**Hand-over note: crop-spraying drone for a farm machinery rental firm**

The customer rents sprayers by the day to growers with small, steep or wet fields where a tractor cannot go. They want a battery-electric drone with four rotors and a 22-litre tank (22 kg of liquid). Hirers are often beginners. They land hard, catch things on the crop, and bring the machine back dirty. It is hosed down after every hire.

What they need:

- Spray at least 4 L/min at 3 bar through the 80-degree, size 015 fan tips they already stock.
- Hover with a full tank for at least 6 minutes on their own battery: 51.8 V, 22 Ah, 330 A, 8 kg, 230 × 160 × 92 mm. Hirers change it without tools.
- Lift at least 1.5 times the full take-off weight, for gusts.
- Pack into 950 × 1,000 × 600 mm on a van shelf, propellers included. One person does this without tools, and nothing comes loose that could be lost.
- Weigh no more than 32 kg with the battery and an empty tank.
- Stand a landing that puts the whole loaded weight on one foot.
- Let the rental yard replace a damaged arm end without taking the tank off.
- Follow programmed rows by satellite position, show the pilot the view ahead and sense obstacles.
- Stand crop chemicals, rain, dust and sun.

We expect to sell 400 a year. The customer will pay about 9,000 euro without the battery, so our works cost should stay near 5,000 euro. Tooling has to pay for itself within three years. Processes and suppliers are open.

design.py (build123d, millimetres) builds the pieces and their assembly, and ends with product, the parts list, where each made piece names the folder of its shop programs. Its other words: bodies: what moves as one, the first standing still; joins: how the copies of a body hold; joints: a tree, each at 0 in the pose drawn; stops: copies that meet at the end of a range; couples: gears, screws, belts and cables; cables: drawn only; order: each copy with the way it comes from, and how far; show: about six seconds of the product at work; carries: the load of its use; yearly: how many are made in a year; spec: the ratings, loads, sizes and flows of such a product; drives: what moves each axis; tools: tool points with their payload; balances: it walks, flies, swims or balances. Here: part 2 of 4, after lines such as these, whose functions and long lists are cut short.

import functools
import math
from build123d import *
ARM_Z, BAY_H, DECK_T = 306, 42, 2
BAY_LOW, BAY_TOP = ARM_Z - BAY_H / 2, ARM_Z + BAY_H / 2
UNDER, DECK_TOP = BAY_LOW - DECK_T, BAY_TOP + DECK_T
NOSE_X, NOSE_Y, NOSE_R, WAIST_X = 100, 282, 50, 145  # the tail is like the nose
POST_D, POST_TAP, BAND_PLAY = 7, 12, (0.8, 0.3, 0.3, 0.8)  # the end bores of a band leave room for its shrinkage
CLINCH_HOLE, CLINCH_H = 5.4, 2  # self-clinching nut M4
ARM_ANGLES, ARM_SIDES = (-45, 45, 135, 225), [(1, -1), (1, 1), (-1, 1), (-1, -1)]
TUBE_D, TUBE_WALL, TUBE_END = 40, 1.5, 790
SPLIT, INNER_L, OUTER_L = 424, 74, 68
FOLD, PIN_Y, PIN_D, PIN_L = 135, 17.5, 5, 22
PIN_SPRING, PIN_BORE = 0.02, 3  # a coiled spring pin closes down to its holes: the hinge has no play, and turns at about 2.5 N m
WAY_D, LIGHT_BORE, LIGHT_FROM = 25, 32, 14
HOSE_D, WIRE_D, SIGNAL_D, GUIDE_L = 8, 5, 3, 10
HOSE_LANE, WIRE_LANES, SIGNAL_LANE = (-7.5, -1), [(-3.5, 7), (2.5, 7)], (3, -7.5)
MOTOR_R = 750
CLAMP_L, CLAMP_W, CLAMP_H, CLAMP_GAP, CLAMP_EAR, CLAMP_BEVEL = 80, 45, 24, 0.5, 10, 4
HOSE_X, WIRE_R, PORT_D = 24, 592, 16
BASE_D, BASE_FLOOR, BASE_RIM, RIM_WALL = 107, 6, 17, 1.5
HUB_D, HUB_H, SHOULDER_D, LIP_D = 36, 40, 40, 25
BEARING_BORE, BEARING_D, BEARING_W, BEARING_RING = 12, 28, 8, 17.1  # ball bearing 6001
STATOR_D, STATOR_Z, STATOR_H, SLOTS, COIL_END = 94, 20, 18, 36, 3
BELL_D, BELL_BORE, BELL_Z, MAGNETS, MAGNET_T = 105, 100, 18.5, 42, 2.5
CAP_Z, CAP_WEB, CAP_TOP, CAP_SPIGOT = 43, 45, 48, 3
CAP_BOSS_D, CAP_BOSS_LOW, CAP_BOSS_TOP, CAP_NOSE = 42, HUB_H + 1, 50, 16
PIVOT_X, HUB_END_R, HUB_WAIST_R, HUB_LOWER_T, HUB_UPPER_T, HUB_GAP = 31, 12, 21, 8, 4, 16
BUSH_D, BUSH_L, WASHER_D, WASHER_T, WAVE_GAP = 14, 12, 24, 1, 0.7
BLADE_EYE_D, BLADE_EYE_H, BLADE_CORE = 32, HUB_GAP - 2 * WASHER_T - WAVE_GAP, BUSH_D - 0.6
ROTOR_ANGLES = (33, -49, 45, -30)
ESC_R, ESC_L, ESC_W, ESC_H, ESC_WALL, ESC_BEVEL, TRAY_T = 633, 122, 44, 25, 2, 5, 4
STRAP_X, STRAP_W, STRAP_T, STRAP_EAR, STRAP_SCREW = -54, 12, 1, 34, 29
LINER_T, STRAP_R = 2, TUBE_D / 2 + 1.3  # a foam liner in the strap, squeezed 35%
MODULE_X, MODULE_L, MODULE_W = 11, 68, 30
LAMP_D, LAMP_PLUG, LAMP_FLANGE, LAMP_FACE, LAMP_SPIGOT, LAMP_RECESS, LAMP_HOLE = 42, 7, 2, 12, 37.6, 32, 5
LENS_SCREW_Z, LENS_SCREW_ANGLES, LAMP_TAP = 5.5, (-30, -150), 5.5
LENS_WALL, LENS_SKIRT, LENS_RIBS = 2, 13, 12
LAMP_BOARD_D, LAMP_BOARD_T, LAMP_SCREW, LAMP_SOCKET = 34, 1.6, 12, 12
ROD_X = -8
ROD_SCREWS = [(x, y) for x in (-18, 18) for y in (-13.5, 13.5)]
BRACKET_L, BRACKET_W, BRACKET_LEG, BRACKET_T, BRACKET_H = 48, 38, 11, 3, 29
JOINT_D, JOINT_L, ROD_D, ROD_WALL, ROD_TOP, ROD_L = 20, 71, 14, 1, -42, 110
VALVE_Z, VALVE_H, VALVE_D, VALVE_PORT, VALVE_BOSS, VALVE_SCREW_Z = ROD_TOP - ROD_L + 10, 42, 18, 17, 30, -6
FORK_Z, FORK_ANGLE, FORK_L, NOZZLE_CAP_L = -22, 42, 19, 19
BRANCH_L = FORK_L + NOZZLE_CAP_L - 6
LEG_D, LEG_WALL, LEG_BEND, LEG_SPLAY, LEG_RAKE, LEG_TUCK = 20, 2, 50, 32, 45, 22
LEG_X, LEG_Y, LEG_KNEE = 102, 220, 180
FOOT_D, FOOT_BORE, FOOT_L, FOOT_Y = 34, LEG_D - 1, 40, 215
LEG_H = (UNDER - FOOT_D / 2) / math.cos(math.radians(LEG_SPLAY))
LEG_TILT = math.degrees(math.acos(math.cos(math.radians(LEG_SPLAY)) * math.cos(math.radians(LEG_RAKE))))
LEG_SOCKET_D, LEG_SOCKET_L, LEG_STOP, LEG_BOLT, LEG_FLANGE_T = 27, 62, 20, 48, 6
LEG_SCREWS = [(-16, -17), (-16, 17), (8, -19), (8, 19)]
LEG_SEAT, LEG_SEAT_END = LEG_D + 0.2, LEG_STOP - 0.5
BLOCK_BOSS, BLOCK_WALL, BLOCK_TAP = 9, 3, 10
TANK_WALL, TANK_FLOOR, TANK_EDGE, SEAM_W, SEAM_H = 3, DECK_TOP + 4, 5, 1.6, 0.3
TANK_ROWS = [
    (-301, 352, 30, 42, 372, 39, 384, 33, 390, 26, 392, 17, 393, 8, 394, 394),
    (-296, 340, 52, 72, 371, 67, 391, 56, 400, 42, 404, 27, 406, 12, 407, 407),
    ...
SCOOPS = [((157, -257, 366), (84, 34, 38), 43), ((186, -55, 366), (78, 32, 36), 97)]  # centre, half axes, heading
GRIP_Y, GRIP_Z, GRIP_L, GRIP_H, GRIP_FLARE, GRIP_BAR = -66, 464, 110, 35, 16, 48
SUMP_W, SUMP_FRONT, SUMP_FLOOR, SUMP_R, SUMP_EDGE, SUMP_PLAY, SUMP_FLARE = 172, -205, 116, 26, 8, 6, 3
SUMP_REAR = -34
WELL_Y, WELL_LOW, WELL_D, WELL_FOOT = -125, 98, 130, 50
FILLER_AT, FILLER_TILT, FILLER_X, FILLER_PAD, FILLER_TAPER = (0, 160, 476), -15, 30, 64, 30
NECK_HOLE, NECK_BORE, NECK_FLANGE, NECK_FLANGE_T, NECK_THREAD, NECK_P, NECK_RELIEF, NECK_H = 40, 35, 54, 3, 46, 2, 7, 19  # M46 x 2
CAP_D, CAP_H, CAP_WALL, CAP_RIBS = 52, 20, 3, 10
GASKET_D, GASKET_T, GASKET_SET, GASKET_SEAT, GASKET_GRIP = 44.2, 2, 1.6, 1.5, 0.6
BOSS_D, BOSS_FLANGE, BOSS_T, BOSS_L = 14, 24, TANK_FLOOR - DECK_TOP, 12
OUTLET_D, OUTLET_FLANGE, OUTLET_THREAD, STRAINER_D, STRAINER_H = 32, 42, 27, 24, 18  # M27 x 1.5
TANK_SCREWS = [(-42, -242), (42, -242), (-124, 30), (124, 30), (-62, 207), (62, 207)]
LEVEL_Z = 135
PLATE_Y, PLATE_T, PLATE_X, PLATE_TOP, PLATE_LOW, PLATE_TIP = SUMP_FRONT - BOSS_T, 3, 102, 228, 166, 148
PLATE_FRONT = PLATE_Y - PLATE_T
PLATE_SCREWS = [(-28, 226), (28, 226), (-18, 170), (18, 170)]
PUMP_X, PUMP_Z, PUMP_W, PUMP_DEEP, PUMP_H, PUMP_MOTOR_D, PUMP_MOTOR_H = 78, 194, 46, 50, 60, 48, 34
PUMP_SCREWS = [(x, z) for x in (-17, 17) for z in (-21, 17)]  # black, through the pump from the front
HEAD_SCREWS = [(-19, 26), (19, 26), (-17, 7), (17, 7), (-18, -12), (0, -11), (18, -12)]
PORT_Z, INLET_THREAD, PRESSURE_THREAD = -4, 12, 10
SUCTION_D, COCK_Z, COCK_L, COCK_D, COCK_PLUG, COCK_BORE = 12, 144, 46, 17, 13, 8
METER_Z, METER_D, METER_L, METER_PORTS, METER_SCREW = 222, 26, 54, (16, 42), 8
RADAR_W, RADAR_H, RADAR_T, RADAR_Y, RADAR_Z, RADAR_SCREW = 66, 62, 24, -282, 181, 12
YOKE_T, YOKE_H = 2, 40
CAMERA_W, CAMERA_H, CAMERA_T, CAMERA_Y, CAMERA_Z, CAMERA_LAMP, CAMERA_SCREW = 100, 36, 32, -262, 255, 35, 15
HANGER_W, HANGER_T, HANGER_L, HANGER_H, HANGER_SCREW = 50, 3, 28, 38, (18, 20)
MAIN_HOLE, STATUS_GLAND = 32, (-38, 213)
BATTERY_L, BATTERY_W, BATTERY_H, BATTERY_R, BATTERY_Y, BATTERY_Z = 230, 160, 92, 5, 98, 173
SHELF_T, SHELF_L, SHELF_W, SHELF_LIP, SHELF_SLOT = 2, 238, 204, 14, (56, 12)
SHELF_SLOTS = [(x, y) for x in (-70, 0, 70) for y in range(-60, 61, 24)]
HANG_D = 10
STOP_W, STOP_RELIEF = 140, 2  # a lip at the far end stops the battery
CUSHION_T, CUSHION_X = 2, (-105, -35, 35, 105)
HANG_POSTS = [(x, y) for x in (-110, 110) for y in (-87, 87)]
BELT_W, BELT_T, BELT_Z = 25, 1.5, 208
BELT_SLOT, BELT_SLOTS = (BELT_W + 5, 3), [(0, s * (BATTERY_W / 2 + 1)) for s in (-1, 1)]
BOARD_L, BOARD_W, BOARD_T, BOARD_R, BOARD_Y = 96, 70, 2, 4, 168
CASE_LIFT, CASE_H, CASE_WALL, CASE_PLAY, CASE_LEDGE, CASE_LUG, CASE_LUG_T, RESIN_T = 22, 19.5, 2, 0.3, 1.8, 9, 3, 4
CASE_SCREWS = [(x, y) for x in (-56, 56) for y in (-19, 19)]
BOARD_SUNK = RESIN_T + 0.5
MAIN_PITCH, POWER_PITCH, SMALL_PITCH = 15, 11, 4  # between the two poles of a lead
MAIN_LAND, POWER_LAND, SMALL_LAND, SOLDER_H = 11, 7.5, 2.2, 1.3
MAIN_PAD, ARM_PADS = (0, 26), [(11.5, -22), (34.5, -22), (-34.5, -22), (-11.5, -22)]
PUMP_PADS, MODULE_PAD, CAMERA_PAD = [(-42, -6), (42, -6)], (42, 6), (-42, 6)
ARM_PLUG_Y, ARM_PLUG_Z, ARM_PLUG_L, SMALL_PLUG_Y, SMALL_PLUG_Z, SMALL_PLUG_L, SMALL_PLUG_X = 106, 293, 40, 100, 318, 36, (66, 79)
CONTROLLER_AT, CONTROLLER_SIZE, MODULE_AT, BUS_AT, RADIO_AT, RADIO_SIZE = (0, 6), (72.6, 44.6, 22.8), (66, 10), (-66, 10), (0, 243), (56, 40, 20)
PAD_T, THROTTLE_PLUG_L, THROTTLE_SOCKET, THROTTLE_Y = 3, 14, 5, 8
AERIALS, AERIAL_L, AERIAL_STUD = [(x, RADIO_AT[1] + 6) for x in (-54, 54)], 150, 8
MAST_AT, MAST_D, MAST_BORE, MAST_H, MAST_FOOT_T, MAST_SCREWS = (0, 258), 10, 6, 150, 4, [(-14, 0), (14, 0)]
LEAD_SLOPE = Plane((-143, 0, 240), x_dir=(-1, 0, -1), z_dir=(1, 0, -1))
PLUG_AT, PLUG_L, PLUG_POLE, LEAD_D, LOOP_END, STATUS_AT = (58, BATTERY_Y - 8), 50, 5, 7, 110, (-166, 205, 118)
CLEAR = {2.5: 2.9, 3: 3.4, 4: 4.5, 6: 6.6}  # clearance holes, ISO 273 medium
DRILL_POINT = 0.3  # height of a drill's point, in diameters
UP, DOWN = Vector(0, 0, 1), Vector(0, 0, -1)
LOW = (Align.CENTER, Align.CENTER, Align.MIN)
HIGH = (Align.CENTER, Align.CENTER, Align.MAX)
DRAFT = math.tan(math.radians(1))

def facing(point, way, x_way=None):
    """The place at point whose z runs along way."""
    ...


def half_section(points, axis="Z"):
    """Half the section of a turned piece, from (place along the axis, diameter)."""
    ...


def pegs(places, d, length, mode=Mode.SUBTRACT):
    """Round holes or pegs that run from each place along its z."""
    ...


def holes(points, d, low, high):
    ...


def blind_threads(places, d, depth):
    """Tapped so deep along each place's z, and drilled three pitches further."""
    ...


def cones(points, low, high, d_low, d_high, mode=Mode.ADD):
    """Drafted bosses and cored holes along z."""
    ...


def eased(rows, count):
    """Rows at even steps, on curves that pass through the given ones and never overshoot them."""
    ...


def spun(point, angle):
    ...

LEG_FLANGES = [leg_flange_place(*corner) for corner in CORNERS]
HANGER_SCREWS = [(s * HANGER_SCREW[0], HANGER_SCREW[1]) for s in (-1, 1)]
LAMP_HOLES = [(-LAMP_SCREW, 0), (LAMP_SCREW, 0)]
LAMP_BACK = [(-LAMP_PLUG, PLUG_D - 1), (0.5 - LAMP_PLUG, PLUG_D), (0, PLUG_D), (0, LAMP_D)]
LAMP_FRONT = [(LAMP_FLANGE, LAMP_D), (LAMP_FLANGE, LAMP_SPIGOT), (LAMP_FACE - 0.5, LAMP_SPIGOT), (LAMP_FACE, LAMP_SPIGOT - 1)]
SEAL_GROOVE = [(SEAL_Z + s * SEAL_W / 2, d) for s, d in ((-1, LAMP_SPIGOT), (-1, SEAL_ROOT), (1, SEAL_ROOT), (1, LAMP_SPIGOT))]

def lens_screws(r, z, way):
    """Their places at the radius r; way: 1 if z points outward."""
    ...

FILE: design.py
def make_lamp_base():
    with BuildPart() as base:
        inside = [(LAMP_FACE, LAMP_HOLE), (LAMP_FLANGE, LAMP_HOLE), (LAMP_FLANGE, LAMP_RECESS), (-LAMP_PLUG, LAMP_RECESS)]
        revolve(half_section(LAMP_BACK + LAMP_FRONT[:2] + SEAL_GROOVE + LAMP_FRONT[2:] + inside), Axis.Z)
        blind_threads([facing((x, y, LAMP_FACE), DOWN) for x, y in LAMP_HOLES] + lens_screws(LAMP_SPIGOT / 2, LENS_SCREW_Z, -1), 2.5, LAMP_TAP)
    return base.part


def make_lamp_board():
    with BuildPart() as board:
        Cylinder(LAMP_BOARD_D / 2, LAMP_BOARD_T, align=LOW)
        holes([(0, 0)], LAMP_HOLE, 0, LAMP_BOARD_T)
        holes(LAMP_HOLES, 2.7, 0, LAMP_BOARD_T)
    return board.part


def lens_section(wall):
    r = LAMP_D / 2 - wall
    top = r - LENS_SKIRT * DRAFT * 0.6
    with BuildSketch(Plane.XZ) as section:
        with BuildLine():
            Polyline((0, LENS_SKIRT + top), (0, 0), (r, 0), (top, LENS_SKIRT))
            CenterArc((0, LENS_SKIRT), top, 0, 90)
        make_face()
    return section.sketch


def lens_moulding():
    with BuildPart() as lens:
        revolve(lens_section(0), Axis.Z)
        cones([spun((LAMP_D / 2 - 0.5, 0), 360 / LENS_RIBS * (k + 0.5)) for k in range(LENS_RIBS)], 0, LENS_SKIRT + 2, 2.6, 2)
        revolve(lens_section(LENS_WALL), Axis.Z, mode=Mode.SUBTRACT)
    return lens.part


def make_lamp_lens():
    with BuildPart() as lens:
        add(lens_moulding())
        pegs(lens_screws(LAMP_D / 2, LENS_SCREW_Z - LAMP_FLANGE, -1), CLEAR[2.5], 2 * LENS_WALL)
    return lens.part


# ---------------------------------------------------------------- drop rod
def make_rod_bracket():
    with BuildPart() as bracket:
        under = -BRACKET_LEG - BRACKET_T
        with BuildSketch(Plane.XY.offset(-BRACKET_LEG)):
            RectangleRounded(BRACKET_L, BRACKET_W, 5)
        extrude(amount=-BRACKET_T, taper=2)
        cones(ROD_SCREWS, -BRACKET_LEG, 0, 8.4, 7.8)
        cones([(0, 0)], -BRACKET_LEG, 0, JOINT_D + 6.6, JOINT_D + 6)
        cones([(0, 0)], -BRACKET_H, under, JOINT_D + 5.4, JOINT_D + 6.6)
        for angle in range(0, 360, 90):
            ribs = [Rot(0, 0, angle) * Wire.make_polygon([(JOINT_D / 2, -t, z), (out, -t, z), (out, t, z), (JOINT_D / 2, t, z)])
                    for z, out, t in ((under, 18, 1.2), (1 - BRACKET_H, 15, 0.9))]
            add(Solid.make_loft(ribs, ruled=True))
        cones([(0, 0)], -BRACKET_LEG, 0, JOINT_D + 0.1, JOINT_D + 0.4, Mode.SUBTRACT)
        cones([(0, 0)], -BRACKET_H, -BRACKET_LEG, JOINT_D + 0.5, JOINT_D + 0.1, Mode.SUBTRACT)
        cones(ROD_SCREWS, -BRACKET_LEG, 0, CLEAR[3], CLEAR[3] + 0.3, Mode.SUBTRACT)
        holes(ROD_SCREWS, CLEAR[3], under, -BRACKET_LEG)
    return bracket.part


def make_tube(d, bore, length):
    with BuildPart() as tube:
        revolve(half_section([(0, bore), (0, d), (length, d), (length, bore)]), Axis.Z)
    return tube.part


def make_rod_joint():
    """Rubber: the rod gives way when it strikes a crop or the ground."""
    return make_tube(JOINT_D, ROD_D, JOINT_L)


def make_drop_rod():
    return make_tube(ROD_D, ROD_D - 2 * ROD_WALL, ROD_L)


# ---------------------------------------------------------------- landing gear
def loop_corners():
    """In the loop's own plane: x along the skid, y up the legs."""
    rake, tuck = math.radians(LEG_RAKE), math.radians(LEG_TUCK)
    knee = Vector(LEG_Y + LEG_KNEE * math.tan(rake), LEG_H - LEG_KNEE)
    half = [Vector(LEG_Y, LEG_H) + Vector(math.sin(rake), -math.cos(rake)) * LEG_STOP, knee, Vector(knee.X - knee.Y * math.tan(tuck), 0)]
    return half + [Vector(-p.X, p.Y) for p in half[::-1]]


def loop_bolts():
    """The cross bolts stand square to the leg and level."""
    corners, splay = loop_corners(), math.radians(LEG_SPLAY)
    plumb = Vector(0, math.cos(splay), math.sin(splay))
    ends = [(corners[0], (corners[1] - corners[0]).normalized()), (corners[-1], (corners[-2] - corners[-1]).normalized())]
    return [(end + way * (LEG_BOLT - LEG_STOP), way.cross(plumb).normalized()) for end, way in ends]


def make_landing_loop():
    with BuildPart() as loop:
        with BuildLine() as path:
            FilletPolyline(*loop_corners(), radius=LEG_BEND)
        with BuildSketch(Plane(path.line @ 0, z_dir=path.line % 0)):
            Circle(LEG_D / 2)
            Circle(LEG_D / 2 - LEG_WALL, mode=Mode.SUBTRACT)
        sweep()
        pegs([facing(at - way * LEG_D, way) for at, way in loop_bolts()], 4.2, 2 * LEG_D)
    return loop.part


LEG_FLANGE = Rot(0, LEG_TILT - 90, 0)  # the flange, in the socket's coordinates


def leg_socket_blank():
    """x runs along the leg from where its axis meets the deck."""
    with BuildPart() as socket:
        pegs([facing((-LEG_SOCKET_D, 0, 0), (1, 0, 0))], LEG_SOCKET_D, LEG_SOCKET_L + LEG_SOCKET_D, Mode.ADD)
        split(bisect_by=Plane(LEG_FLANGE).offset(-1), keep=Keep.BOTTOM)
        with BuildSketch(Plane(LEG_FLANGE)) as flange:
            Polygon((-23, -23), (13, -25), (29, -9), (29, 9), (13, 25), (-23, 23), align=None)
            fillet(flange.vertices(), 6)
        extrude(amount=-LEG_FLANGE_T)
    return socket.part


def make_leg_socket():
    with BuildPart() as socket:
        add(leg_socket_blank())
        drilled = LEG_SEAT_END - 0.5
        revolve(half_section([(LEG_SOCKET_L, 0), (LEG_SOCKET_L, LEG_SEAT), (LEG_SEAT_END, LEG_SEAT), (LEG_SEAT_END, LEG_D), (drilled, LEG_D),
                              (drilled - DRILL_POINT * LEG_D, 0)], "X"), Axis.X, mode=Mode.SUBTRACT)
        pegs([facing((LEG_BOLT, -LEG_D, 0), (0, 1, 0))], 4.2, 2 * LEG_D)
        pegs([LEG_FLANGE * Pos(x, y, -LEG_FLANGE_T) for x, y in LEG_SCREWS], CLEAR[4], LEG_FLANGE_T)
    return socket.part


def block_section():
    with BuildSketch() as section:
        Polygon(*(LEG_SCREWS[k] for k in (0, 2, 3, 1)), align=None)
        offset(amount=BLOCK_BOSS / 2)
        with BuildSketch(mode=Mode.SUBTRACT) as void:
            Polygon(*(LEG_SCREWS[k] for k in (0, 2, 3, 1)), align=None)
            offset(amount=BLOCK_BOSS / 2 - BLOCK_WALL, kind=Kind.INTERSECTION)
            with Locations(LEG_SCREWS):
                Circle(BLOCK_BOSS / 2, mode=Mode.SUBTRACT)
            fillet(void.vertices(), 1.5)
    return section.sketch


def make_leg_block():
    """Stands between the decks over each socket, and passes the leg's bending moment to both"""
    with BuildPart() as block:
        extrude(block_section(), BAY_H, dir=UP)
        blind_threads([facing((x, y, z), way) for x, y in LEG_SCREWS for z, way in ((0, UP), (BAY_H, DOWN))], 4, BLOCK_TAP)
    return block.part


def make_foot():
    with BuildPart() as foot:
        half = [(FOOT_L / 2, FOOT_BORE), (FOOT_L / 2, FOOT_D - 7), (FOOT_L / 2 - 6, FOOT_D - 6), (FOOT_L / 2 - 9, FOOT_D), (2, FOOT_D), (1, FOOT_D - 2)]
        revolve(half_section(half + [(-z, d) for z, d in half[::-1]]), Axis.Z)
    return foot.part


# ---------------------------------------------------------------- tank
FILLER = Location(FILLER_AT, (FILLER_TILT, 0, 0))
NECKS = [FILLER * Pos(x, 0, 0) for x in (-FILLER_X, FILLER_X)]
# Each weld boss: z points out of the tank. Six under the floor, four for the pump plate, one for the level sensor.
BOSSES = ([facing((x, y, TANK_FLOOR), DOWN) for x, y in TANK_SCREWS] + [facing((x, SUMP_FRONT, z), (0, -1, 0)) for x, z in PLATE_SCREWS]
          + [facing((0, SUMP_REAR, LEVEL_Z), (0, 1, 0))])
OUTLET = facing((0, WELL_Y, WELL_LOW), DOWN, (0, -1, 0))
TANK_MARKS = [0, 1, 2.1, 3.2, 4.6, 6.1, 7.4, 8.4, 9, 9.6, 10.6, 11.9, 13.4, 14.8, 15.9, 17, 18]


def tank_outline(row):
    y, floor, edge, *pairs, top = row
    side = [(edge, floor), (edge + 0.7 * (pairs[0] - edge), floor + 0.3 * (pairs[1] - floor)), *zip(pairs[::2], pairs[1::2])]
    points = [Vector(x, y, z) for x, z in [*side, (0, top), *((-x, z) for x, z in side[::-1])]]
    way = Vector((points[1] - points[0]).length, 0, 0)
    return Edge.make_spline(points, [way, way], parameters=TANK_MARKS, scale=False)


@functools.cache
def tank_skin(wall):
    """The upper body, or the room in it: a second loft, a wall's thickness inside the first."""
    outlines = [tank_outline(row) for row in eased(TANK_ROWS, 32)]
    if wall:
        count = 36
        grid = [[Vector(e.geom_adaptor().Value(TANK_MARKS[-1] * j / count)) for j in range(count + 1)] for e in outlines]
        outlines = []
        for i, row in enumerate(grid):
            before, after = grid[max(i - 1, 0)], grid[min(i + 1, len(grid) - 1)]
            across = [Vector(1, 0, 0), *(b - a for a, b in zip(row, row[2:])), Vector(1, 0, 0)]
            points = [p + way.cross(b - a).normalized() * wall for p, way, a, b in zip(row, across, before, after)]
            if i in (0, len(grid) - 1):
                points = [Vector(p.X, row[0].Y + (-wall if i else wall), p.Z) for p in points]
            outlines.append(Edge.make_spline(points, parameters=list(range(count + 1))))
    return Solid.make_loft([Wire([e, Edge.make_line(e @ 1, e @ 0)]) for e in outlines])


def scoop(centre, size, heading, side, wall):
    """An ellipsoid, its poles and seam turned away from the tank."""
    long, deep, high = (s + wall for s in size)
    egg = Solid.make_sphere(1).transform_geometry(Matrix([[0, 0, long, 0], [-deep, 0, 0, 0], [0, -high, 0, 0], [0, 0, 0, 1]]))
    return Location((side * centre[0], *centre[1:]), (0, 0, side * heading)) * egg


def grip_section(x, wall):
    """Across the hand hole: its roof rises to either side and leaves a round bar, and its floor falls for draft."""
    t = min(abs(x) / GRIP_BAR, 1)
    lean = math.atan(6 * t * (1 - t) * GRIP_FLARE / GRIP_BAR)
    low, high = GRIP_Z - math.hypot(x, 10) / 20 - wall, GRIP_Z + GRIP_H + GRIP_FLARE * t * t * (3 - 2 * t) + wall * math.cos(lean)
    with BuildSketch(Plane.YZ.offset(x - math.copysign(wall * math.sin(lean), x)), mode=Mode.PRIVATE) as section:
        with Locations((GRIP_Y, (low + high) / 2)):
            SlotCenterToCenter(GRIP_L - GRIP_H, high - low)
    return section.sketch


def sump_section(z, less):
    with BuildSketch(Plane.XY.offset(z), mode=Mode.PRIVATE) as section:
        with Locations((0, (SUMP_FRONT + SUMP_REAR) / 2)):
            RectangleRounded(SUMP_W - 2 * less, SUMP_REAR - SUMP_FRONT - 2 * less, SUMP_R - less)
    return section.sketch


@functools.cache
def tank_body(wall):
    with BuildPart() as body:
        add(tank_skin(wall))
        if not wall:
            add(tank_skin(-SEAM_H).intersect(Solid.make_box(SEAM_W, 4 * NOSE_Y, ARM_Z, Plane((-SEAM_W / 2, -2 * NOSE_Y, TANK_FLOOR + 4)))))  # the mould's seam
        add([scoop(*each, side, wall) for each in SCOOPS for side in (-1, 1)], mode=Mode.SUBTRACT)
        fillet(body.edges(Select.NEW), TANK_EDGE - wall)
        loft([grip_section(x, wall) for x in range(-104, 105, 8)], mode=Mode.SUBTRACT)
        fillet(body.edges(Select.NEW), TANK_EDGE - wall)
        with BuildPart() as sump:
            neck = TANK_FLOOR - SUMP_FLARE + wall * math.tan(math.pi / 8)
            loft([sump_section(SUMP_FLOOR + wall, wall), sump_section(neck, wall), sump_section(neck + 8, wall - 8)], ruled=True)
            fillet(sump.edges().group_by(Axis.Z)[0], SUMP_EDGE - wall)
            well = [(WELL_LOW, 0), (WELL_LOW, WELL_FOOT), (WELL_LOW + 6, WELL_D - 40), (SUMP_FLOOR + 4, WELL_D), (SUMP_FLOOR + 4, 0)]
            add(Pos(0, WELL_Y, wall) * Solid.revolve(half_section([(z, max(d - wall / 2, 0)) for z, d in well]), 360, Axis.Z))
        with BuildPart() as pad:
            taper = math.radians(FILLER_TAPER)
            for depth in (wall, 36):
                with BuildSketch(Plane(FILLER).offset(-depth)):
                    SlotCenterToCenter(2 * FILLER_X, FILLER_PAD + 2 * (depth * math.tan(taper) - wall / math.cos(taper)))
            loft(ruled=True)
            fillet(pad.faces().sort_by(Axis(FILLER))[-1].edges(), 7 - wall)
    return body.part


def make_tank():
    with BuildPart() as tank:
        add(tank_body(0))
        add(tank_body(TANK_WALL), mode=Mode.SUBTRACT)
        pegs([place * Pos(0, 0, -6) for place in NECKS], NECK_HOLE, 8)
        pegs([place * Pos(0, 0, -6) for place in BOSSES], BOSS_D, 8)
        pegs([OUTLET * Pos(0, 0, -6)], OUTLET_D, 8)
    return tank.part


NECK_BELOW = [(-TANK_WALL - 1, NECK_HOLE - 1.2), (-TANK_WALL - 0.5, NECK_HOLE - 0.2), (0, NECK_HOLE - 0.2), (0, NECK_FLANGE)]
NECK_ABOVE = [(NECK_FLANGE_T, NECK_FLANGE), (NECK_FLANGE_T, NECK_THREAD - 3), (NECK_RELIEF, NECK_THREAD - 3), (NECK_RELIEF, NECK_THREAD),
              (NECK_H - 1.5, NECK_THREAD), (NECK_H, NECK_THREAD - 3)]


def make_filler_neck():
    """Spin-welded into the tank"""
    with BuildPart() as neck:
        revolve(half_section(NECK_BELOW + NECK_ABOVE + [(NECK_H, NECK_BORE), (-TANK_WALL - 1, NECK_BORE)]), Axis.Z)
    return neck.part


CAP_ROOM, VENT_HOLE = CAP_H - CAP_WALL, 6
CAP_THREAD_L = CAP_ROOM - GASKET_SEAT - 4


def cap_outside():
    with BuildPart() as cap:
        revolve(half_section([(0, 0), (0, CAP_D), (CAP_H - 1.5, CAP_D - 0.7), (CAP_H, CAP_D - 3.7), (CAP_H, 0)]), Axis.Z)
        cones([spun((CAP_D / 2, 0), 360 / CAP_RIBS * (k + 0.5)) for k in range(CAP_RIBS)], 0, CAP_H - 2, 5, 4)
    return cap.part


def make_tank_cap():
    with BuildPart() as cap:
        add(cap_outside())
        holes([(0, 0)], NECK_THREAD, 0, CAP_ROOM - GASKET_SEAT)
        holes([(0, 0)], GASKET_D - GASKET_GRIP, 0, CAP_ROOM)
        holes([(0, 0)], VENT_HOLE, CAP_ROOM, CAP_H)
    return cap.part


def make_cap_gasket():
    return make_tube(GASKET_D, NECK_BORE, GASKET_T)


# ---------------------------------------------------------------- brackets and trays
PUMPS_X = (-PUMP_X, PUMP_X)
PUMP_HOLES = [(at + x, PUMP_Z + z) for at in PUMPS_X for x, z in PUMP_SCREWS]
METER_HOLES = [(x, METER_Z) for x in (-METER_SCREW, METER_SCREW)]
YOKE_Z = RADAR_Z - 2


def make_pump_plate():
    """Its y is the height above the floor."""
    with BuildPart() as plate:
        with BuildSketch() as plan:
            half = [(RADAR_W / 2, PLATE_TIP), (PUMP_X - 10, PLATE_LOW), (PLATE_X, PLATE_LOW), (PLATE_X, PLATE_TOP)]
            Polygon(*half, *[(-x, z) for x, z in half[::-1]], align=None)
            with Locations(PLATE_SCREWS[:2]):
                Circle(9)
            fillet([v for v in plan.vertices() if v.Y < PLATE_TOP + 0.01 and (v.Y < PLATE_LOW + 0.01 or abs(v.X) > PUMP_X or abs(v.Y - PLATE_TOP) < 0.01)], 3)
            with Locations([(x, PLATE_LOW + 8) for x in (-46, 46)]):
                RectangleRounded(16, 24, 5, mode=Mode.SUBTRACT)
        extrude(amount=PLATE_T)
        holes(PLATE_SCREWS, CLEAR[6], 0, PLATE_T)
        holes(PUMP_HOLES, CLINCH_HOLE, 0, PLATE_T)
        holes(METER_HOLES, CLEAR[3], 0, PLATE_T)
    return plate.part


def channel(wide, high, t):
    """Section of a U bent from sheet, its back on the x axis, with an inside radius of one thickness."""
    with BuildSketch() as section:
        for less, mode in ((0, Mode.ADD), (t, Mode.SUBTRACT)):
            with Locations((0, less)):
                RectangleRounded(wide - 2 * less, 3 * high, 2 * t - less, align=(Align.CENTER, Align.MIN), mode=mode)
        Rectangle(2 * wide, 2 * high, mode=Mode.INTERSECT)
    return section.sketch


YOKE_W, YOKE_REACH = RADAR_W + 2 * YOKE_T, PLATE_FRONT - RADAR_Y
YOKE_L = YOKE_REACH + 7


def make_radar_yoke():
    """Its back lies on the pump plate; z points ahead and y up."""
    with BuildPart() as yoke:
        extrude(Plane.XZ * channel(YOKE_W, YOKE_L, YOKE_T), YOKE_H / 2, both=True)
        holes([(x, z - YOKE_Z) for x, z in PLATE_SCREWS[2:]], CLEAR[6], 0, YOKE_T)
        pegs([facing((-YOKE_W, y, YOKE_REACH), (1, 0, 0)) for y in (-RADAR_SCREW, RADAR_SCREW)], CLEAR[3], 2 * YOKE_W)
    return yoke.part


def make_camera_hanger():
    """An angle: one leg under the deck, the other behind the camera."""
    with BuildPart() as hanger:
        with BuildSketch(Plane.YZ) as section:
            t = HANGER_T
            Polygon((0, 0), (0, -HANGER_H), (t, -HANGER_H), (t, -t), (HANGER_L, -t), (HANGER_L, 0), align=None)
            fillet(section.vertices().sort_by_distance((0, 0))[0], 2 * t)
            fillet(section.vertices().sort_by_distance((t, -t))[0], t)
        extrude(amount=HANGER_W / 2, both=True)
        holes(HANGER_SCREWS, CLEAR[4], -HANGER_T, 0)
        pegs([facing((x, 0, CAMERA_Z - UNDER), (0, 1, 0)) for x in (-CAMERA_SCREW, CAMERA_SCREW)], CLEAR[3], HANGER_T)
    return hanger.part


STOP_BEND = SHELF_T - BATTERY_L / 2  # where the floor ends in the stop's bend


def make_battery_tray():
    with BuildPart() as tray:
        extrude(Plane.YZ * channel(SHELF_W, SHELF_LIP, SHELF_T), SHELF_L / 2, both=True)
        with BuildSketch():
            with Locations(SHELF_SLOTS):
                SlotOverall(*SHELF_SLOT)
            with Locations(BELT_SLOTS):
                SlotOverall(*BELT_SLOT)
            with Locations((STOP_BEND + STOP_RELIEF, 0)):
                Rectangle(SHELF_LIP, STOP_W + 2 * STOP_RELIEF, align=(Align.MAX, Align.CENTER))
        extrude(amount=SHELF_T, mode=Mode.SUBTRACT)
        with BuildSketch(Plane.XZ):
            add(channel(BATTERY_L + 2 * SHELF_T, SHELF_LIP, SHELF_T))
            split(bisect_by=Plane.YZ.offset(STOP_BEND + STOP_RELIEF), keep=Keep.BOTTOM)
        extrude(amount=STOP_W / 2, both=True)
        holes(HANG_POSTS, CLEAR[4], 0, SHELF_T)
    return tray.part


def board_plan(more, z=0):
    """The board's outline, so much larger all round."""
    with BuildSketch(Plane.XY.offset(z), mode=Mode.PRIVATE) as plan:
        RectangleRounded(BOARD_L + 2 * more, BOARD_W + 2 * more, BOARD_R + more)
    return plan.sketch


def make_power_board():
    with BuildPart() as board:
        extrude(board_plan(0), BOARD_T)
    return board.part


def case_body(wall):
    """The room in the power case, with a ledge for the board; with a wall, its outside."""
    ledge, top = BOARD_SUNK + BOARD_T + wall, CASE_H - CASE_WALL + wall
    with BuildPart() as body:
        for low, high, more in ((0, ledge, CASE_PLAY), (ledge, top, -CASE_LEDGE)):
            loft([board_plan(more + wall + (high - low) * DRAFT, low), board_plan(more + wall, high)], ruled=True)
    return body.part


def make_power_case():
    with BuildPart() as case:
        add(case_body(CASE_WALL))
        with BuildSketch():
            with GridLocations(0, 2 * CASE_SCREWS[-1][1], 1, 2):
                SlotCenterToCenter(2 * CASE_SCREWS[-1][0], CASE_LUG)
        extrude(amount=CASE_LUG_T, taper=2)
        add(case_body(0), mode=Mode.SUBTRACT)
        holes(CASE_SCREWS, CLEAR[3], 0, CASE_LUG_T)
    return case.part


def poles(middle, pitch):
    """The places of plus and minus."""
    return [(middle[0] + s * pitch / 2, middle[1]) for s in (-1, 1)]


def make_potting():
    """As it sets round the leads and their solder joints."""
    small = [*PUMP_PADS, MODULE_PAD, CAMERA_PAD]
    with BuildPart() as resin:
        add(case_body(0))
        with Locations((0, 0, BOARD_SUNK)):
            Box(2 * BOARD_L, 2 * BOARD_W, RESIN_T, align=HIGH, mode=Mode.INTERSECT)
        for points, lead, land in ((poles(MAIN_PAD, MAIN_PITCH), LEAD_D, MAIN_LAND), ([p for middle in ARM_PADS for p in poles(middle, POWER_PITCH)], WIRE_D, POWER_LAND),
                                   (small, SIGNAL_D, SMALL_PITCH + SMALL_LAND)):
            holes(points, lead + 0.2, 0, BOARD_SUNK)
            holes(points, land + 0.4, BOARD_SUNK - SOLDER_H, BOARD_SUNK)
    return resin.part


# ---------------------------------------------------------------- bought parts
def hexagon(across, low, high, mode=Mode.ADD):
    corners = [spun((across / math.sqrt(3), 0), 60 * k) for k in range(6)]
    extrude(Face(Wire.make_polygon([(x, y, low) for x, y in corners])), high - low, dir=UP, mode=mode)


def make_screw(head, d, length):
    """head: "cap" ISO 4762, "button" ISO 7380, "pan" ISO 7045."""
    across, high, key = {("cap", 3): (5.5, 3, 2.5), ("cap", 4): (7, 4, 3), ("button", 3): (5.7, 1.65, 2), ("button", 4): (7.6, 2.2, 2.5),
                         ("button", 5): (9.5, 2.75, 3), ("button", 6): (10.5, 3.3, 4), ("pan", 2.5): (5, 2.1, 1.5)}[head, d]
    crown = {"cap": [(0.9 * high, across), (high, 0.9 * across)], "pan": [(0.55 * high, across), (high, 0.62 * across)],
             "button": [(0.15 * high, across), (0.65 * high, 0.8 * across), (high, 0.5 * across)]}[head]
    tip = [(-length, 0.76 * d), (0.12 * d - length, d)]
    with BuildPart() as screw:
        revolve(half_section([(-length, 0), *tip, (0, d), (0, across), *crown, (high, 0)]), Axis.Z)
        hexagon(key, 0.45 * high, high, Mode.SUBTRACT)
    return screw.part


def make_nut(d, across, high, insert=0):
    with BuildPart() as nut:
        hexagon(across, 0, high)
        if insert:
            cones([(0, 0)], high, high + insert, across - 0.4, across - 1.4)
        holes([(0, 0)], d, 0, high + insert)
    return nut.part


def make_dowel(d, length):
    with BuildPart() as dowel:
        Cylinder(d / 2, length, align=LOW)
        chamfer(dowel.edges().filter_by(GeomType.CIRCLE), 0.4)
    return dowel.part


def make_o_ring(bore, cord):
    with BuildPart() as ring:
        Torus((bore + cord) / 2, cord / 2)
    return ring.part


def make_standoff(d, length, thread):
    """Tapped from both ends."""
    with BuildPart() as post:
        Cylinder(d / 2, length, align=LOW)
        chamfer(post.edges().filter_by(GeomType.CIRCLE), 0.4)
        holes([(0, 0)], thread, 0, POST_TAP)
        holes([(0, 0)], thread, length - POST_TAP, length)
    return post.part


def make_clinch_nut():
    with BuildPart() as nut:
        revolve(half_section([(-0.9, 4), (-0.9, CLINCH_HOLE), (0, CLINCH_HOLE), (0, 7.9), (CLINCH_H, 7.9), (CLINCH_H, 4)]), Axis.Z)
    return nut.part


def make_spring_pin():
    with BuildPart() as pin:
        d = PIN_D + PIN_SPRING
        revolve(half_section([(0, PIN_BORE), (0, d - 0.5), (1, d), (PIN_L - 1, d), (PIN_L, d - 0.5), (PIN_L, PIN_BORE)]), Axis.Z)
    return pin.part


def make_cable_sleeve():
    """Grips each line in its lane; x runs along the arm."""
    with BuildPart() as sleeve:
        pegs([facing((0, 0, 0), (1, 0, 0))], LIGHT_BORE + 2, GUIDE_L, Mode.ADD)
        for lanes, d in (([HOSE_LANE], HOSE_D), (WIRE_LANES, WIRE_D), ([SIGNAL_LANE], SIGNAL_D)):
            pegs([facing((0, *lane), (1, 0, 0)) for lane in lanes], d, GUIDE_L)
    return sleeve.part


def make_bearing_outer():
    with BuildPart() as ring:
        revolve(half_section([(0, 24), (0, BEARING_D), (BEARING_W, BEARING_D), (BEARING_W, 24), (BEARING_W - 0.3, 24),
                              (BEARING_W - 0.3, BEARING_RING + 0.1), (0.3, BEARING_RING + 0.1), (0.3, 24)]), Axis.Z)
    return ring.part


def make_stator():
    """36 wound teeth on a spoked yoke; the block below carries the three lead ends."""
    with BuildPart() as stator:
        with BuildSketch():
            Circle(33)
            Circle(HUB_D / 2 + 0.05, mode=Mode.SUBTRACT)
            with PolarLocations(25.5, 6):
                Circle(4.5, mode=Mode.SUBTRACT)
            with PolarLocations(STATOR_D / 2 - 8.1, SLOTS):
                Rectangle(16, 3.4)
            with PolarLocations(STATOR_D / 2 - 0.8, SLOTS):
                Rectangle(1.4, 6)
        extrude(amount=STATOR_H)
        with Locations((0, 0, -COIL_END)):
            with PolarLocations(39, SLOTS):
                Box(11, 5.4, STATOR_H + 2 * COIL_END, align=LOW)
        with Locations((-39, 0, 1 - COIL_END)):
            Box(8, 14, STATOR_Z - BASE_FLOOR - COIL_END, align=HIGH)
    return stator.part


def make_magnet_ring():
    with BuildPart() as ring:
        add(make_tube(BELL_D, BELL_BORE, CAP_Z - BELL_Z))
        with Locations((0, 0, STATOR_Z - BELL_Z)):
            with PolarLocations((BELL_BORE - MAGNET_T) / 2 + 0.1, MAGNETS):
                Box(MAGNET_T, 5.8, STATOR_H, align=LOW)
    return ring.part


def make_controller_module():
    """Board on its heat spreader, with switching transistors, two capacitors and a terminal block at each end."""
    with BuildPart() as module:
        Box(MODULE_L, MODULE_W, 3.6, align=LOW)
        with Locations((12, 0, 3.6)):
            with GridLocations(8, 7, 3, 4):
                Box(6, 5, 1.2, align=LOW)
        pegs([facing((-27, y, 8.4), (1, 0, 0)) for y in (-9, 9)], 10, 24, Mode.ADD)
        with Locations([(x * (MODULE_L / 2 - 2.5), 0, 3.6) for x in (-1, 1)]):
            Box(5, 15, 9, align=LOW)
    return module.part


def make_valve_body():
    """Takes the drop rod from above; the hose pushes in beside it, and the diaphragm shuts on the seat in the side boss."""
    with BuildPart() as valve:
        revolve(half_section([(0, 0), (0, 21), (-3, 21), (-3, VALVE_D), (-VALVE_H, VALVE_D), (-VALVE_H, 0)]), Axis.Z)
        pegs([facing((0, 0, -25), (1, 0, 0))], 26, VALVE_BOSS, Mode.ADD)
        pegs([Pos(VALVE_PORT, 0, -20)], 12.4, 18, Mode.ADD)
        holes([(0, 0)], ROD_D + 0.1, -10, 0)
        pegs([facing((0, 0, VALVE_SCREW_Z), (0, 1, 0))], 3, VALVE_D)
        holes([(VALVE_PORT, 0)], HOSE_D, -22, 0)
        pegs([facing((12, 0, -25), (1, 0, 0))], 20, VALVE_BOSS)
        pegs([facing((-3, 0, -25), (1, 0, 0))], 5, 16)
        holes([(0, 0)], 6, -VALVE_H, -22)
    return valve.part


def make_valve_cap():
    with BuildPart() as cap:
        revolve(half_section([(-6, 26), (-6, 30), (4, 30), (4, 17), (12, 15), (12, 0), (0, 0), (0, 26)]), Axis.Z)
        with Locations((0, 0, -6)):
            with PolarLocations(15, 6):
                Box(3, 3, 10, align=LOW)
    return cap.part


BRANCHES = [Location((0, 0, FORK_Z), (0, 180 + way * FORK_ANGLE, 0)) for way in (-1, 1)]


def make_twin_body():
    with BuildPart() as fork:
        revolve(half_section([(0, 0), (0, 24), (-4, 30), (-16, 30), (-17, 17), (FORK_Z - 2, 17), (FORK_Z - 2, 0)]), Axis.Z)
        with Locations((0, 0, -17)):
            with PolarLocations(15.5, 6):
                Box(4, 3, 12, align=LOW)
        pegs(BRANCHES, 15, BRANCH_L, Mode.ADD)
        holes([(0, 0)], 11, -16, 0)
        holes([(0, 0)], 6, FORK_Z - 1, 0)
        pegs(BRANCHES, 5, BRANCH_L)
    return fork.part


def make_nozzle_cap():
    with BuildPart() as cap:
        revolve(half_section([(0, 0), (0, 22), (3, 26), (14, 26), (NOZZLE_CAP_L, 19), (NOZZLE_CAP_L, 0)]), Axis.Z)
        with Locations((0, 0, 7)):
            Box(34, 4, 11, align=LOW)
        holes([(0, 0)], 15, 0, NOZZLE_CAP_L - 3)
        holes([(0, 0)], 10, 0, NOZZLE_CAP_L)
    return cap.part


def make_fan_tip():
    """The fan spreads along its slot, which lies like the cap's wings: across the line of flight."""
    with BuildPart() as tip:
        revolve(half_section([(0, 4), (0, 15), (3, 15), (3, 10), (10, 10), (11, 8), (11, 1), (7, 1), (6, 4)]), Axis.Z)
        with Locations((0, 0, 9.5)):
            Box(12, 1.4, 2, align=LOW, mode=Mode.SUBTRACT)
    return tip.part


def make_push_fitting(*ports, reach=20):
    """A push-in tee or elbow. Each port: its way, and its hose's diameter."""
    block = max(d for _, d in ports) + 6
    with BuildPart() as fitting:
        Box(block, block, block)
        for way, d in ports:
            pegs([facing((0, 0, 0), way)], d + 5, reach, Mode.ADD)
        Box(block - 8, block - 8, block - 8, mode=Mode.SUBTRACT)
        for way, d in ports:
            pegs([facing((0, 0, 0), way)], 0.75 * d, reach)
            pegs([facing((0, 0, 0), way) * Pos(0, 0, reach - 10)], d, 10)
    return fitting.part

def make_screwed_elbow(hose, stem, thread, length):
    """Its threaded stem points to -z, its shoulder is at z = 0, and its port swivels."""
    with BuildPart() as fitting:
        add(Pos(0, 0, stem) * make_push_fitting(((1, 0, 0), hose), reach=hose + 12))
        hexagon(thread + 3, 0, stem - hose / 2 - 2.5)
        pegs([Pos(0, 0, -length)], thread, length, Mode.ADD)
        holes([(0, 0)], 0.75 * hose, -length, stem)
    return fitting.part


def make_tank_strainer():
    """A basket of gauze in the well; it comes out with the elbow."""
    with BuildPart() as basket:
        revolve(half_section([(0, STRAINER_D), (STRAINER_H, STRAINER_D), (STRAINER_H, 0), (STRAINER_H - 1, 0), (STRAINER_H - 1, STRAINER_D - 2), (0, STRAINER_D - 2)]), Axis.Z)
        with Locations((0, 0, 2)):
            with PolarLocations(STRAINER_D / 2, 6):
                Box(6, 9, STRAINER_H - 4, align=LOW, mode=Mode.SUBTRACT)
    return basket.part


def make_cock_body():
    """Upright in the suction hose; its plug lies along x."""
    with BuildPart() as body:
        end = COCK_L / 2
        half = [(end - 10, COCK_BORE), (end - 10, SUCTION_D), (end, SUCTION_D), (end, COCK_D - 1), (end - 1, COCK_D)]
        revolve(half_section(half + [(-z, d) for z, d in half[::-1]]), Axis.Z)
        pegs([facing((-COCK_D / 2 - 1, 0, 0), (1, 0, 0))], COCK_D + 1, COCK_D + 2, Mode.ADD)
        pegs([facing((-COCK_D, 0, 0), (1, 0, 0))], COCK_PLUG, 2 * COCK_D)
        holes([(0, 0)], COCK_BORE, -end, end)
    return body.part


def make_cock_plug():
    """Open while its wing stands along the hose."""
    with BuildPart() as plug:
        end, d = COCK_D / 2 + 1.05, COCK_PLUG - 0.05
        revolve(half_section([(-end - 1.5, 0), (-end - 1.5, d + 2), (-end, d + 2), (-end, d), (end, d), (end, d + 2), (end + 2, d + 2), (end + 2, 0)], "X"), Axis.X)
        with Locations((end + 5, 0, 0)):
            Box(8, 3, 22)
        holes([(0, 0)], COCK_BORE, -d, d)
    return plug.part


def make_pump_outlet():
    with BuildPart() as fitting:
        revolve(half_section([(-7, 5.6), (-7, PRESSURE_THREAD), (0, PRESSURE_THREAD), (0, 13), (5, 13), (5, 11), (27, 11), (27, 13), (30, 13), (30, HOSE_D), (18, HOSE_D), (18, 5.6)]), Axis.Z)
    return fitting.part


def make_coupler():
    with BuildPart() as coupler:
        half = [(13, HOSE_D), (13, 13), (3, 13), (2, 11)]
        revolve(half_section(half + [(-z, d) for z, d in half[::-1]]), Axis.Z)
    return coupler.part


def make_weld_boss():
    with BuildPart() as boss:
        floor = BOSS_T - BOSS_L - 2
        revolve(half_section([(floor, 0), (floor, BOSS_D), (0, BOSS_D), (0, BOSS_FLANGE), (BOSS_T, BOSS_FLANGE), (BOSS_T, 0)]), Axis.Z)
        holes([(0, 0)], 6, BOSS_T - BOSS_L, BOSS_T)
    return boss.part


OUTLET_L = BOSS_T + TANK_WALL + 2


def make_outlet_boss():
    with BuildPart() as boss:
        floor = BOSS_T - OUTLET_L
        revolve(half_section([(floor, OUTLET_THREAD), (floor, OUTLET_D), (0, OUTLET_D), (0, OUTLET_FLANGE), (BOSS_T, OUTLET_FLANGE), (BOSS_T, OUTLET_THREAD)]), Axis.Z)
    return boss.part


def make_level_sensor():
    with BuildPart() as sensor:
        revolve(half_section([(-8, 0), (-8, 6), (0, 6), (0, 26), (9, 26), (12, 20), (12, 0)]), Axis.Z)
    return sensor.part


def make_breather():
    with BuildPart() as plug:
        revolve(half_section([(-CAP_WALL - 2, 4), (-CAP_WALL - 2, VENT_HOLE - 0.6), (-CAP_WALL, VENT_HOLE + 0.7), (-CAP_WALL, VENT_HOLE), (0, VENT_HOLE),
                              (0, 14), (2, 13), (2, 2), (1, 2), (1, 4)]), Axis.Z)
    return plug.part


def make_grommet(hole):
    """For a panel as thick as the deck."""
    with BuildPart() as grommet:
        half = [(0, hole), (0, hole + 5), (-1.5, hole + 4), (-1.5, hole - 4)]
        revolve(half_section(half + [(DECK_T - z, d) for z, d in half[::-1]]), Axis.Z)
    return grommet.part


def make_main_grommet():
    """Split, so that it closes round the two battery leads and grips them."""
    with BuildPart() as grommet:
        half = [(0, MAIN_HOLE), (0, MAIN_HOLE + 5), (-2, MAIN_HOLE + 4), (-2, 0)]
        revolve(half_section(half + [(DECK_T - z, d) for z, d in half[::-1]]), Axis.Z)
        holes(poles((0, 0), MAIN_PITCH), LEAD_D, -2, DECK_T + 2)
    return grommet.part


def make_strap_liner():
    """At its free thickness, stuck in the strap."""
    with BuildPart() as liner:
        with BuildSketch(Plane.XY):
            with Locations((0, STRAP_R - LINER_T / 2)):
                Rectangle(STRAP_W, LINER_T)
        revolve(axis=-Axis.X, revolution_arc=180)
    return liner.part


def make_gland():
    """M12; the thread points to -z, and the dome nut squeezes a seal on the lead."""
    with BuildPart() as gland:
        revolve(half_section([(-8, 0), (-8, 12), (3.5, 12), (3.5, 11.4), (5.5, 11.4), (5.5, 16.8), (16, 16.8), (22, 11.4), (22, 0)]), Axis.Z)
        hexagon(15, 0, 3.5)
        holes([(0, 0)], 6.5, -8, 22)
    return gland.part


def make_lamp_bush():
    with BuildPart() as bush:
        revolve(half_section([(-1, 3), (-1, 9), (0, 9), (0, LAMP_HOLE + 0.6), (LAMP_FACE - LAMP_FLANGE, LAMP_HOLE + 0.6), (LAMP_FACE - LAMP_FLANGE, 3)]), Axis.Z)
    return bush.part


PUMP_AXIS, PUMP_PORT_Y = -PUMP_DEEP / 2, -30
PUMP_TOP = PUMP_H / 2 + PUMP_MOTOR_H


def make_pump_case():
    """The left-hand pump: it draws at +x and delivers at -x. Origin: the middle of the face that lies on the pump plate."""
    with BuildPart() as case:
        with Locations((0, PUMP_AXIS, 0)):
            Box(PUMP_W, PUMP_DEEP, PUMP_H)
        fillet(case.edges().filter_by(Axis.Y), 3)
        with Locations((0, PUMP_AXIS, PUMP_H / 2)):
            Cylinder(PUMP_MOTOR_D / 2, PUMP_MOTOR_H, align=LOW)
        fillet(case.edges().group_by(Axis.Z)[-1], 2)
        with BuildSketch(Plane.XZ.offset(PUMP_DEEP)):
            with Locations((0, 19)):
                RectangleRounded(26, 16, 4)
            with Locations((0, 4)):
                RectangleRounded(20, 20, 4)
        extrude(amount=5)
        holes([(0, PUMP_AXIS)], 31, PUMP_H / 2 + 2, PUMP_TOP - 6)
        holes([(0, PUMP_AXIS)], 6.1, 6, PUMP_TOP)
        holes([(0, PUMP_AXIS)], 21, 11, 21)
        pegs([facing((-PUMP_W, PUMP_PORT_Y, PORT_Z), (1, 0, 0))], 5.6, 2 * PUMP_W)
        for way, thread in ((1, INLET_THREAD), (-1, PRESSURE_THREAD)):
            pegs([facing((way * PUMP_W / 2, PUMP_PORT_Y, PORT_Z), (-way, 0, 0))], thread, 8)
        pegs([facing((x, 0, z), (0, -1, 0)) for x, z in PUMP_SCREWS], CLEAR[4], PUMP_DEEP)
        pegs([facing((x, -PUMP_DEEP, z), (0, 1, 0)) for x, z in HEAD_SCREWS], 3, 10)
    return case.part


def make_right_pump_case():
    """The right-hand pump: its valves and ports lie the other way round."""
    with BuildPart() as case:
        add(mirror(make_pump_case(), Plane.YZ, mode=Mode.PRIVATE))
    return case.part


def make_pump_rotor():
    with BuildPart() as rotor:
        pegs([Pos(0, 0, 6.1)], 6, PUMP_TOP - 6.5, Mode.ADD)
        pegs([Pos(0, 0, PUMP_H / 2 + 3)], 30, PUMP_MOTOR_H - 10, Mode.ADD)
        pegs([Pos(1.5, 0, 12)], 16, 8, Mode.ADD)  # the eccentric that rocks the diaphragm
    return rotor.part


def make_flow_meter():
    """z points ahead from the pump plate, y up."""
    with BuildPart() as meter:
        revolve(half_section([(0, 0), (0, METER_D), (METER_L - 2, METER_D), (METER_L - 2, 16), (METER_L, 16), (METER_L, 0)]), Axis.Z)
        ports = [facing((0, 0, z), (0, -1, 0)) for z in METER_PORTS]
        pegs(ports, SUCTION_D + 5, 26, Mode.ADD)
        pegs(ports, SUCTION_D, 26)
        holes([(0, 0)], SUCTION_D + 1, METER_PORTS[0] - 6.5, METER_PORTS[1] + 6.5)
        pegs([Pos(x, y, METER_L - 2) for x, y in (spun((10.4, 0), a) for a in range(45, 360, 90))], 4, 1.5, Mode.ADD)  # the cover's screw heads
        holes([(x, 0) for x, _ in METER_HOLES], 3, 0, 8)
    return meter.part


def make_case(length, width, height, corner=3):
    with BuildPart() as case:
        with BuildSketch():
            RectangleRounded(length, width, corner)
        extrude(amount=height)
        chamfer(case.edges().group_by(Axis.Z)[-1], 1.2)
    return case.part


def make_radar():
    with BuildPart() as radar:
        add(Pos(0, 0, -RADAR_T / 2) * make_case(RADAR_W, RADAR_H, RADAR_T, 5))
        pegs([facing((way * RADAR_W / 2, YOKE_Z - RADAR_Z + y, 0), (-way, 0, 0)) for way in (-1, 1) for y in (-RADAR_SCREW, RADAR_SCREW)], 3, 8)
    return radar.part


def make_camera():
    with BuildPart() as camera:
        with BuildSketch():
            SlotOverall(CAMERA_W, CAMERA_H)
        extrude(amount=CAMERA_T)
        fillet(camera.edges().group_by(Axis.Z)[-1], 2)
        with BuildSketch(Plane.XY.offset(CAMERA_T)):
            SlotOverall(CAMERA_W - 8, CAMERA_H - 10)
        extrude(amount=-1.5, mode=Mode.SUBTRACT)
        pegs([Pos(0, 0, CAMERA_T - 1.5)], 19, 3, Mode.ADD)
        holes([(0, 0)], 13, CAMERA_T - 1.5, CAMERA_T + 2)
        holes([(x, 0) for x in (-CAMERA_SCREW, CAMERA_SCREW)], 3, 0, 8)
    return camera.part


def make_glass(d, high):
    with BuildPart() as glass:
        revolve(half_section([(0, 0), (0, d), (high - 1, d), (high, d - 5), (high, 0)]), Axis.Z)
    return glass.part


def make_aerial():
    """z points from its shoulder to its tip. The lead leaves the stud's end sideways."""
    with BuildPart() as aerial:
        revolve(half_section([(-12, 0), (-12, AERIAL_STUD - 2), (-8, AERIAL_STUD - 2), (-8, AERIAL_STUD), (0, AERIAL_STUD), (0, 13), (22, 13), (30, 10),
                              (AERIAL_L - 2, 8), (AERIAL_L, 5), (AERIAL_L, 0)]), Axis.Z)
    return aerial.part


def make_mast():
    """Its spigot lines the hole in the deck."""
    with BuildPart() as mast:
        with BuildSketch():
            SlotCenterToCenter(2 * MAST_SCREWS[-1][0], 16)
        extrude(amount=MAST_FOOT_T)
        revolve(half_section([(-2 * DECK_T, 0), (-2 * DECK_T, MAST_D - 0.2), (0, MAST_D - 0.2), (0, 14), (16, 14), (16, MAST_D), (MAST_H - 10, MAST_D),
                              (MAST_H - 3, 18), (MAST_H - 3, 44), (MAST_H, 44), (MAST_H, 0)]), Axis.Z)
        holes([(0, 0)], MAST_BORE, -2 * DECK_T, MAST_H)
        holes(MAST_SCREWS, CLEAR[4], 0, MAST_FOOT_T)
    return mast.part


def make_arm_plug():
    """Plug and socket as one piece, mated; the plug passes through the fold's bore"""
    with BuildPart() as plug:
        with BuildSketch(Plane.XZ) as section:
            Rectangle(POWER_PITCH + 10, 11)
            chamfer(section.vertices().group_by(Axis.X)[-1], 3.5)  # the key
        extrude(amount=ARM_PLUG_L / 2, both=True)
        pegs([facing((x, s * ARM_PLUG_L / 2, 0), (0, -s, 0)) for x, _ in poles((0, 0), POWER_PITCH) for s in (-1, 1)], WIRE_D, 8)
    return plug.part


def throttle_plug_body(grip=0):
    """x points out of the flight controller's side. grip: how much its seal is wider than the socket."""
    with BuildPart() as body:
        with BuildSketch(Plane.YZ.offset(-THROTTLE_SOCKET)) as section:
            Rectangle(8 + grip, 6)
            chamfer(section.vertices().group_by(Axis.Y)[-1], 1.5)  # the key
        extrude(amount=THROTTLE_PLUG_L)
    return body.part


def make_throttle_plug():
    with BuildPart() as plug:
        add(throttle_plug_body(0.06))
        pegs([facing((THROTTLE_SOCKET, 0, 0), (1, 0, 0))], SIGNAL_D, THROTTLE_PLUG_L)
    return plug.part


THROTTLE_SOCKETS = [Location((sx * CONTROLLER_SIZE[0] / 2, sy * THROTTLE_Y, ARM_Z - BAY_LOW - PAD_T), (0, 0, 90 - 90 * sx)) for sx, sy in ARM_SIDES]


def make_flight_controller():
    with BuildPart() as controller:
        add(make_case(*CONTROLLER_SIZE))
        add([socket * throttle_plug_body() for socket in THROTTLE_SOCKETS], mode=Mode.SUBTRACT)
    return controller.part


def make_round_plug(d):
    """Plug and socket as one piece, mated and locked by their ring"""
    with BuildPart() as plug:
        half = [(SMALL_PLUG_L / 2 - 6, 0), (SMALL_PLUG_L / 2 - 6, SIGNAL_D), (SMALL_PLUG_L / 2, SIGNAL_D), (SMALL_PLUG_L / 2, 5), (10, d - 2), (4, d - 2), (4, d)]
        revolve(half_section(half + [(-z, d) for z, d in half[::-1]]), Axis.Z)
    return plug.part


def make_battery():
    with BuildPart() as battery:
        Box(BATTERY_L, BATTERY_W, BATTERY_H, align=LOW)
        fillet(battery.edges(), BATTERY_R)
    return battery.part


def make_belt():
    with BuildPart() as belt:
        x, y = HANG_POSTS[-1]
        with BuildSketch():
            for r, mode in ((HANG_D / 2 + BELT_T, Mode.ADD), (HANG_D / 2, Mode.SUBTRACT)):
                RectangleRounded(2 * (x + r), 2 * (y + r), r, mode=mode)
        extrude(amount=BELT_W)
    return belt.part


def make_hold_down():
    """Over the battery, and through two slots under the tray."""
    with BuildPart() as belt:
        high = SHELF_T + CUSHION_T + BATTERY_H
        with BuildSketch(Plane.YZ):
            for t, mode in ((BELT_T, Mode.ADD), (0, Mode.SUBTRACT)):
                with BuildSketch(mode=mode) as loop:
                    with Locations((0, high / 2)):
                        Rectangle(BATTERY_W + 2 * t, high + 2 * t)
                    for end, r in ((-1, BATTERY_R), (0, 0.5)):
                        fillet(loop.vertices().group_by(Axis.Y)[end], r + t)
        extrude(amount=BELT_W / 2, both=True)
    return belt.part


def make_plug():
    """Plug and socket as one piece, mated"""
    with BuildPart() as plug:
        with BuildSketch(Plane.YZ):
            RectangleRounded(13, 22, 4)
        extrude(amount=PLUG_L / 2, both=True)
        with GridLocations(6, 0, 4, 1):
            Box(2, 15, 14)
        pegs([facing((-PLUG_L, 0, z), (1, 0, 0)) for z in (-PLUG_POLE, PLUG_POLE)], LEAD_D, 2 * PLUG_L)
    return plug.part


# ---------------------------------------------------------------- places
def each(frames, *places):
    return [frame * place for frame in frames for place in places]


def on_level(points, z, way=UP):
    return [facing((x, y, z), way) for x, y in points]


ARMS = [Location((0, 0, ARM_Z), (0, 0, angle)) for angle in ARM_ANGLES]
FOLDS = each(ARMS, Pos(SPLIT, 0, 0))
MOUNTS = each(ARMS, Pos(MOTOR_R, 0, 0))
MOTORS = each(MOUNTS, Pos(0, 0, CLAMP_H))
ROTORS = [Location(motor.position, (0, 0, angle)) for motor, angle in zip(MOTORS, ROTOR_ANGLES)]
HUB_FLOOR = CAP_BOSS_TOP + HUB_LOWER_T
HUB_TOP = HUB_FLOOR + HUB_GAP + HUB_UPPER_T
EYES = each(ROTORS, *(Rot(0, 0, turn) * Pos(PIVOT_X, 0, HUB_FLOOR) for turn in (0, 180)))
BLADES = each(EYES, Pos(0, 0, WASHER_T + BLADE_EYE_H / 2))
TRAYS = each(ARMS, Pos(ESC_R, 0, TUBE_D / 2))
LAMPS = each(ARMS, facing((TUBE_END, 0, 0), (1, 0, 0), (0, 1, 0)))
RODS = each(MOUNTS, Pos(ROD_X, 0, -CLAMP_H))
VALVES = each(RODS, Pos(0, 0, VALVE_Z))
TWINS = [Pos(valve.position + DOWN * VALVE_H) for valve in VALVES]  # each head is swivelled square to the line of flight
ALONG_X, ALONG_Y, AGAINST_Y = (facing((0, 0, 0), way) for way in ((1, 0, 0), (0, 1, 0), (0, -1, 0)))

# The hose leaves the tube at a slant, swings out under the lamp to a coupler, and back to the valve.
HOSE_SLANT, HOSE_RETURN = math.radians(50), math.radians(20)
HOSE_LOW, HOSE_UNDER, HOSE_SWING, HOSE_SAG = -7.5, -33, 82, 43
HOSE_TURN = Vector(MOTOR_R + HOSE_X - 11.5, 0, HOSE_LOW)
HOSE_OUT = Vector(HOSE_TURN.X + (HOSE_LOW - HOSE_UNDER) / math.tan(HOSE_SLANT), 0, HOSE_UNDER)
HOSE_BEND = Vector(MOTOR_R + HOSE_SWING, 0, HOSE_UNDER)
HOSE_KNEE = HOSE_BEND + DOWN * HOSE_SAG
HOSE_BACK = Vector(-math.cos(HOSE_RETURN), 0, -math.sin(HOSE_RETURN))
HOSE_DROP = HOSE_KNEE + HOSE_BACK * ((HOSE_KNEE.X - MOTOR_R - ROD_X - VALVE_PORT) / math.cos(HOSE_RETURN))
COUPLERS = each(ARMS, facing(HOSE_KNEE + HOSE_BACK * 37, HOSE_BACK))

SPLAY = math.radians(LEG_SPLAY)
LOOPS = each([Rot(0, 0, 0), Rot(0, 0, 180)], facing((LEG_X + LEG_H * math.sin(SPLAY), 0, FOOT_D / 2), (math.cos(SPLAY), 0, math.sin(SPLAY)), (0, 1, 0)))
LEG_SOCKETS = each(LEG_FLANGES, LEG_FLANGE.inverse())
AHEAD = lambda x, y, z: facing((x, y, z), (0, -1, 0), (1, 0, 0))
PUMPS = [Pos(x, PLATE_FRONT, PUMP_Z) for x in PUMPS_X]
PUMP_OUTLETS = [facing((s * (PUMP_X + PUMP_W / 2), PLATE_FRONT + PUMP_PORT_Y, PUMP_Z + PORT_Z), (s, 0, 0)) for s in (-1, 1)]
PUMP_INLETS = [facing((s * (PUMP_X - PUMP_W / 2), PLATE_FRONT + PUMP_PORT_Y, PUMP_Z + PORT_Z), (-s, 0, 0), DOWN) for s in (-1, 1)]
CAMERA = AHEAD(0, CAMERA_Y, CAMERA_Z)
CAPS = each(NECKS, Pos(0, 0, NECK_H + GASKET_SET - CAP_ROOM))
PLUG = Location(LEAD_SLOPE) * Pos(*PLUG_AT)
STATUS = Location(STATUS_AT, (0, 20, 0))
INLET_STEM, OUTLET_STEM, TEE_REACH = 9, 13, 20
INLET_Y, OUTLET_Y = PLATE_FRONT - METER_PORTS[1], PLATE_FRONT - METER_PORTS[0]
COCK = Pos(0, INLET_Y, COCK_Z)
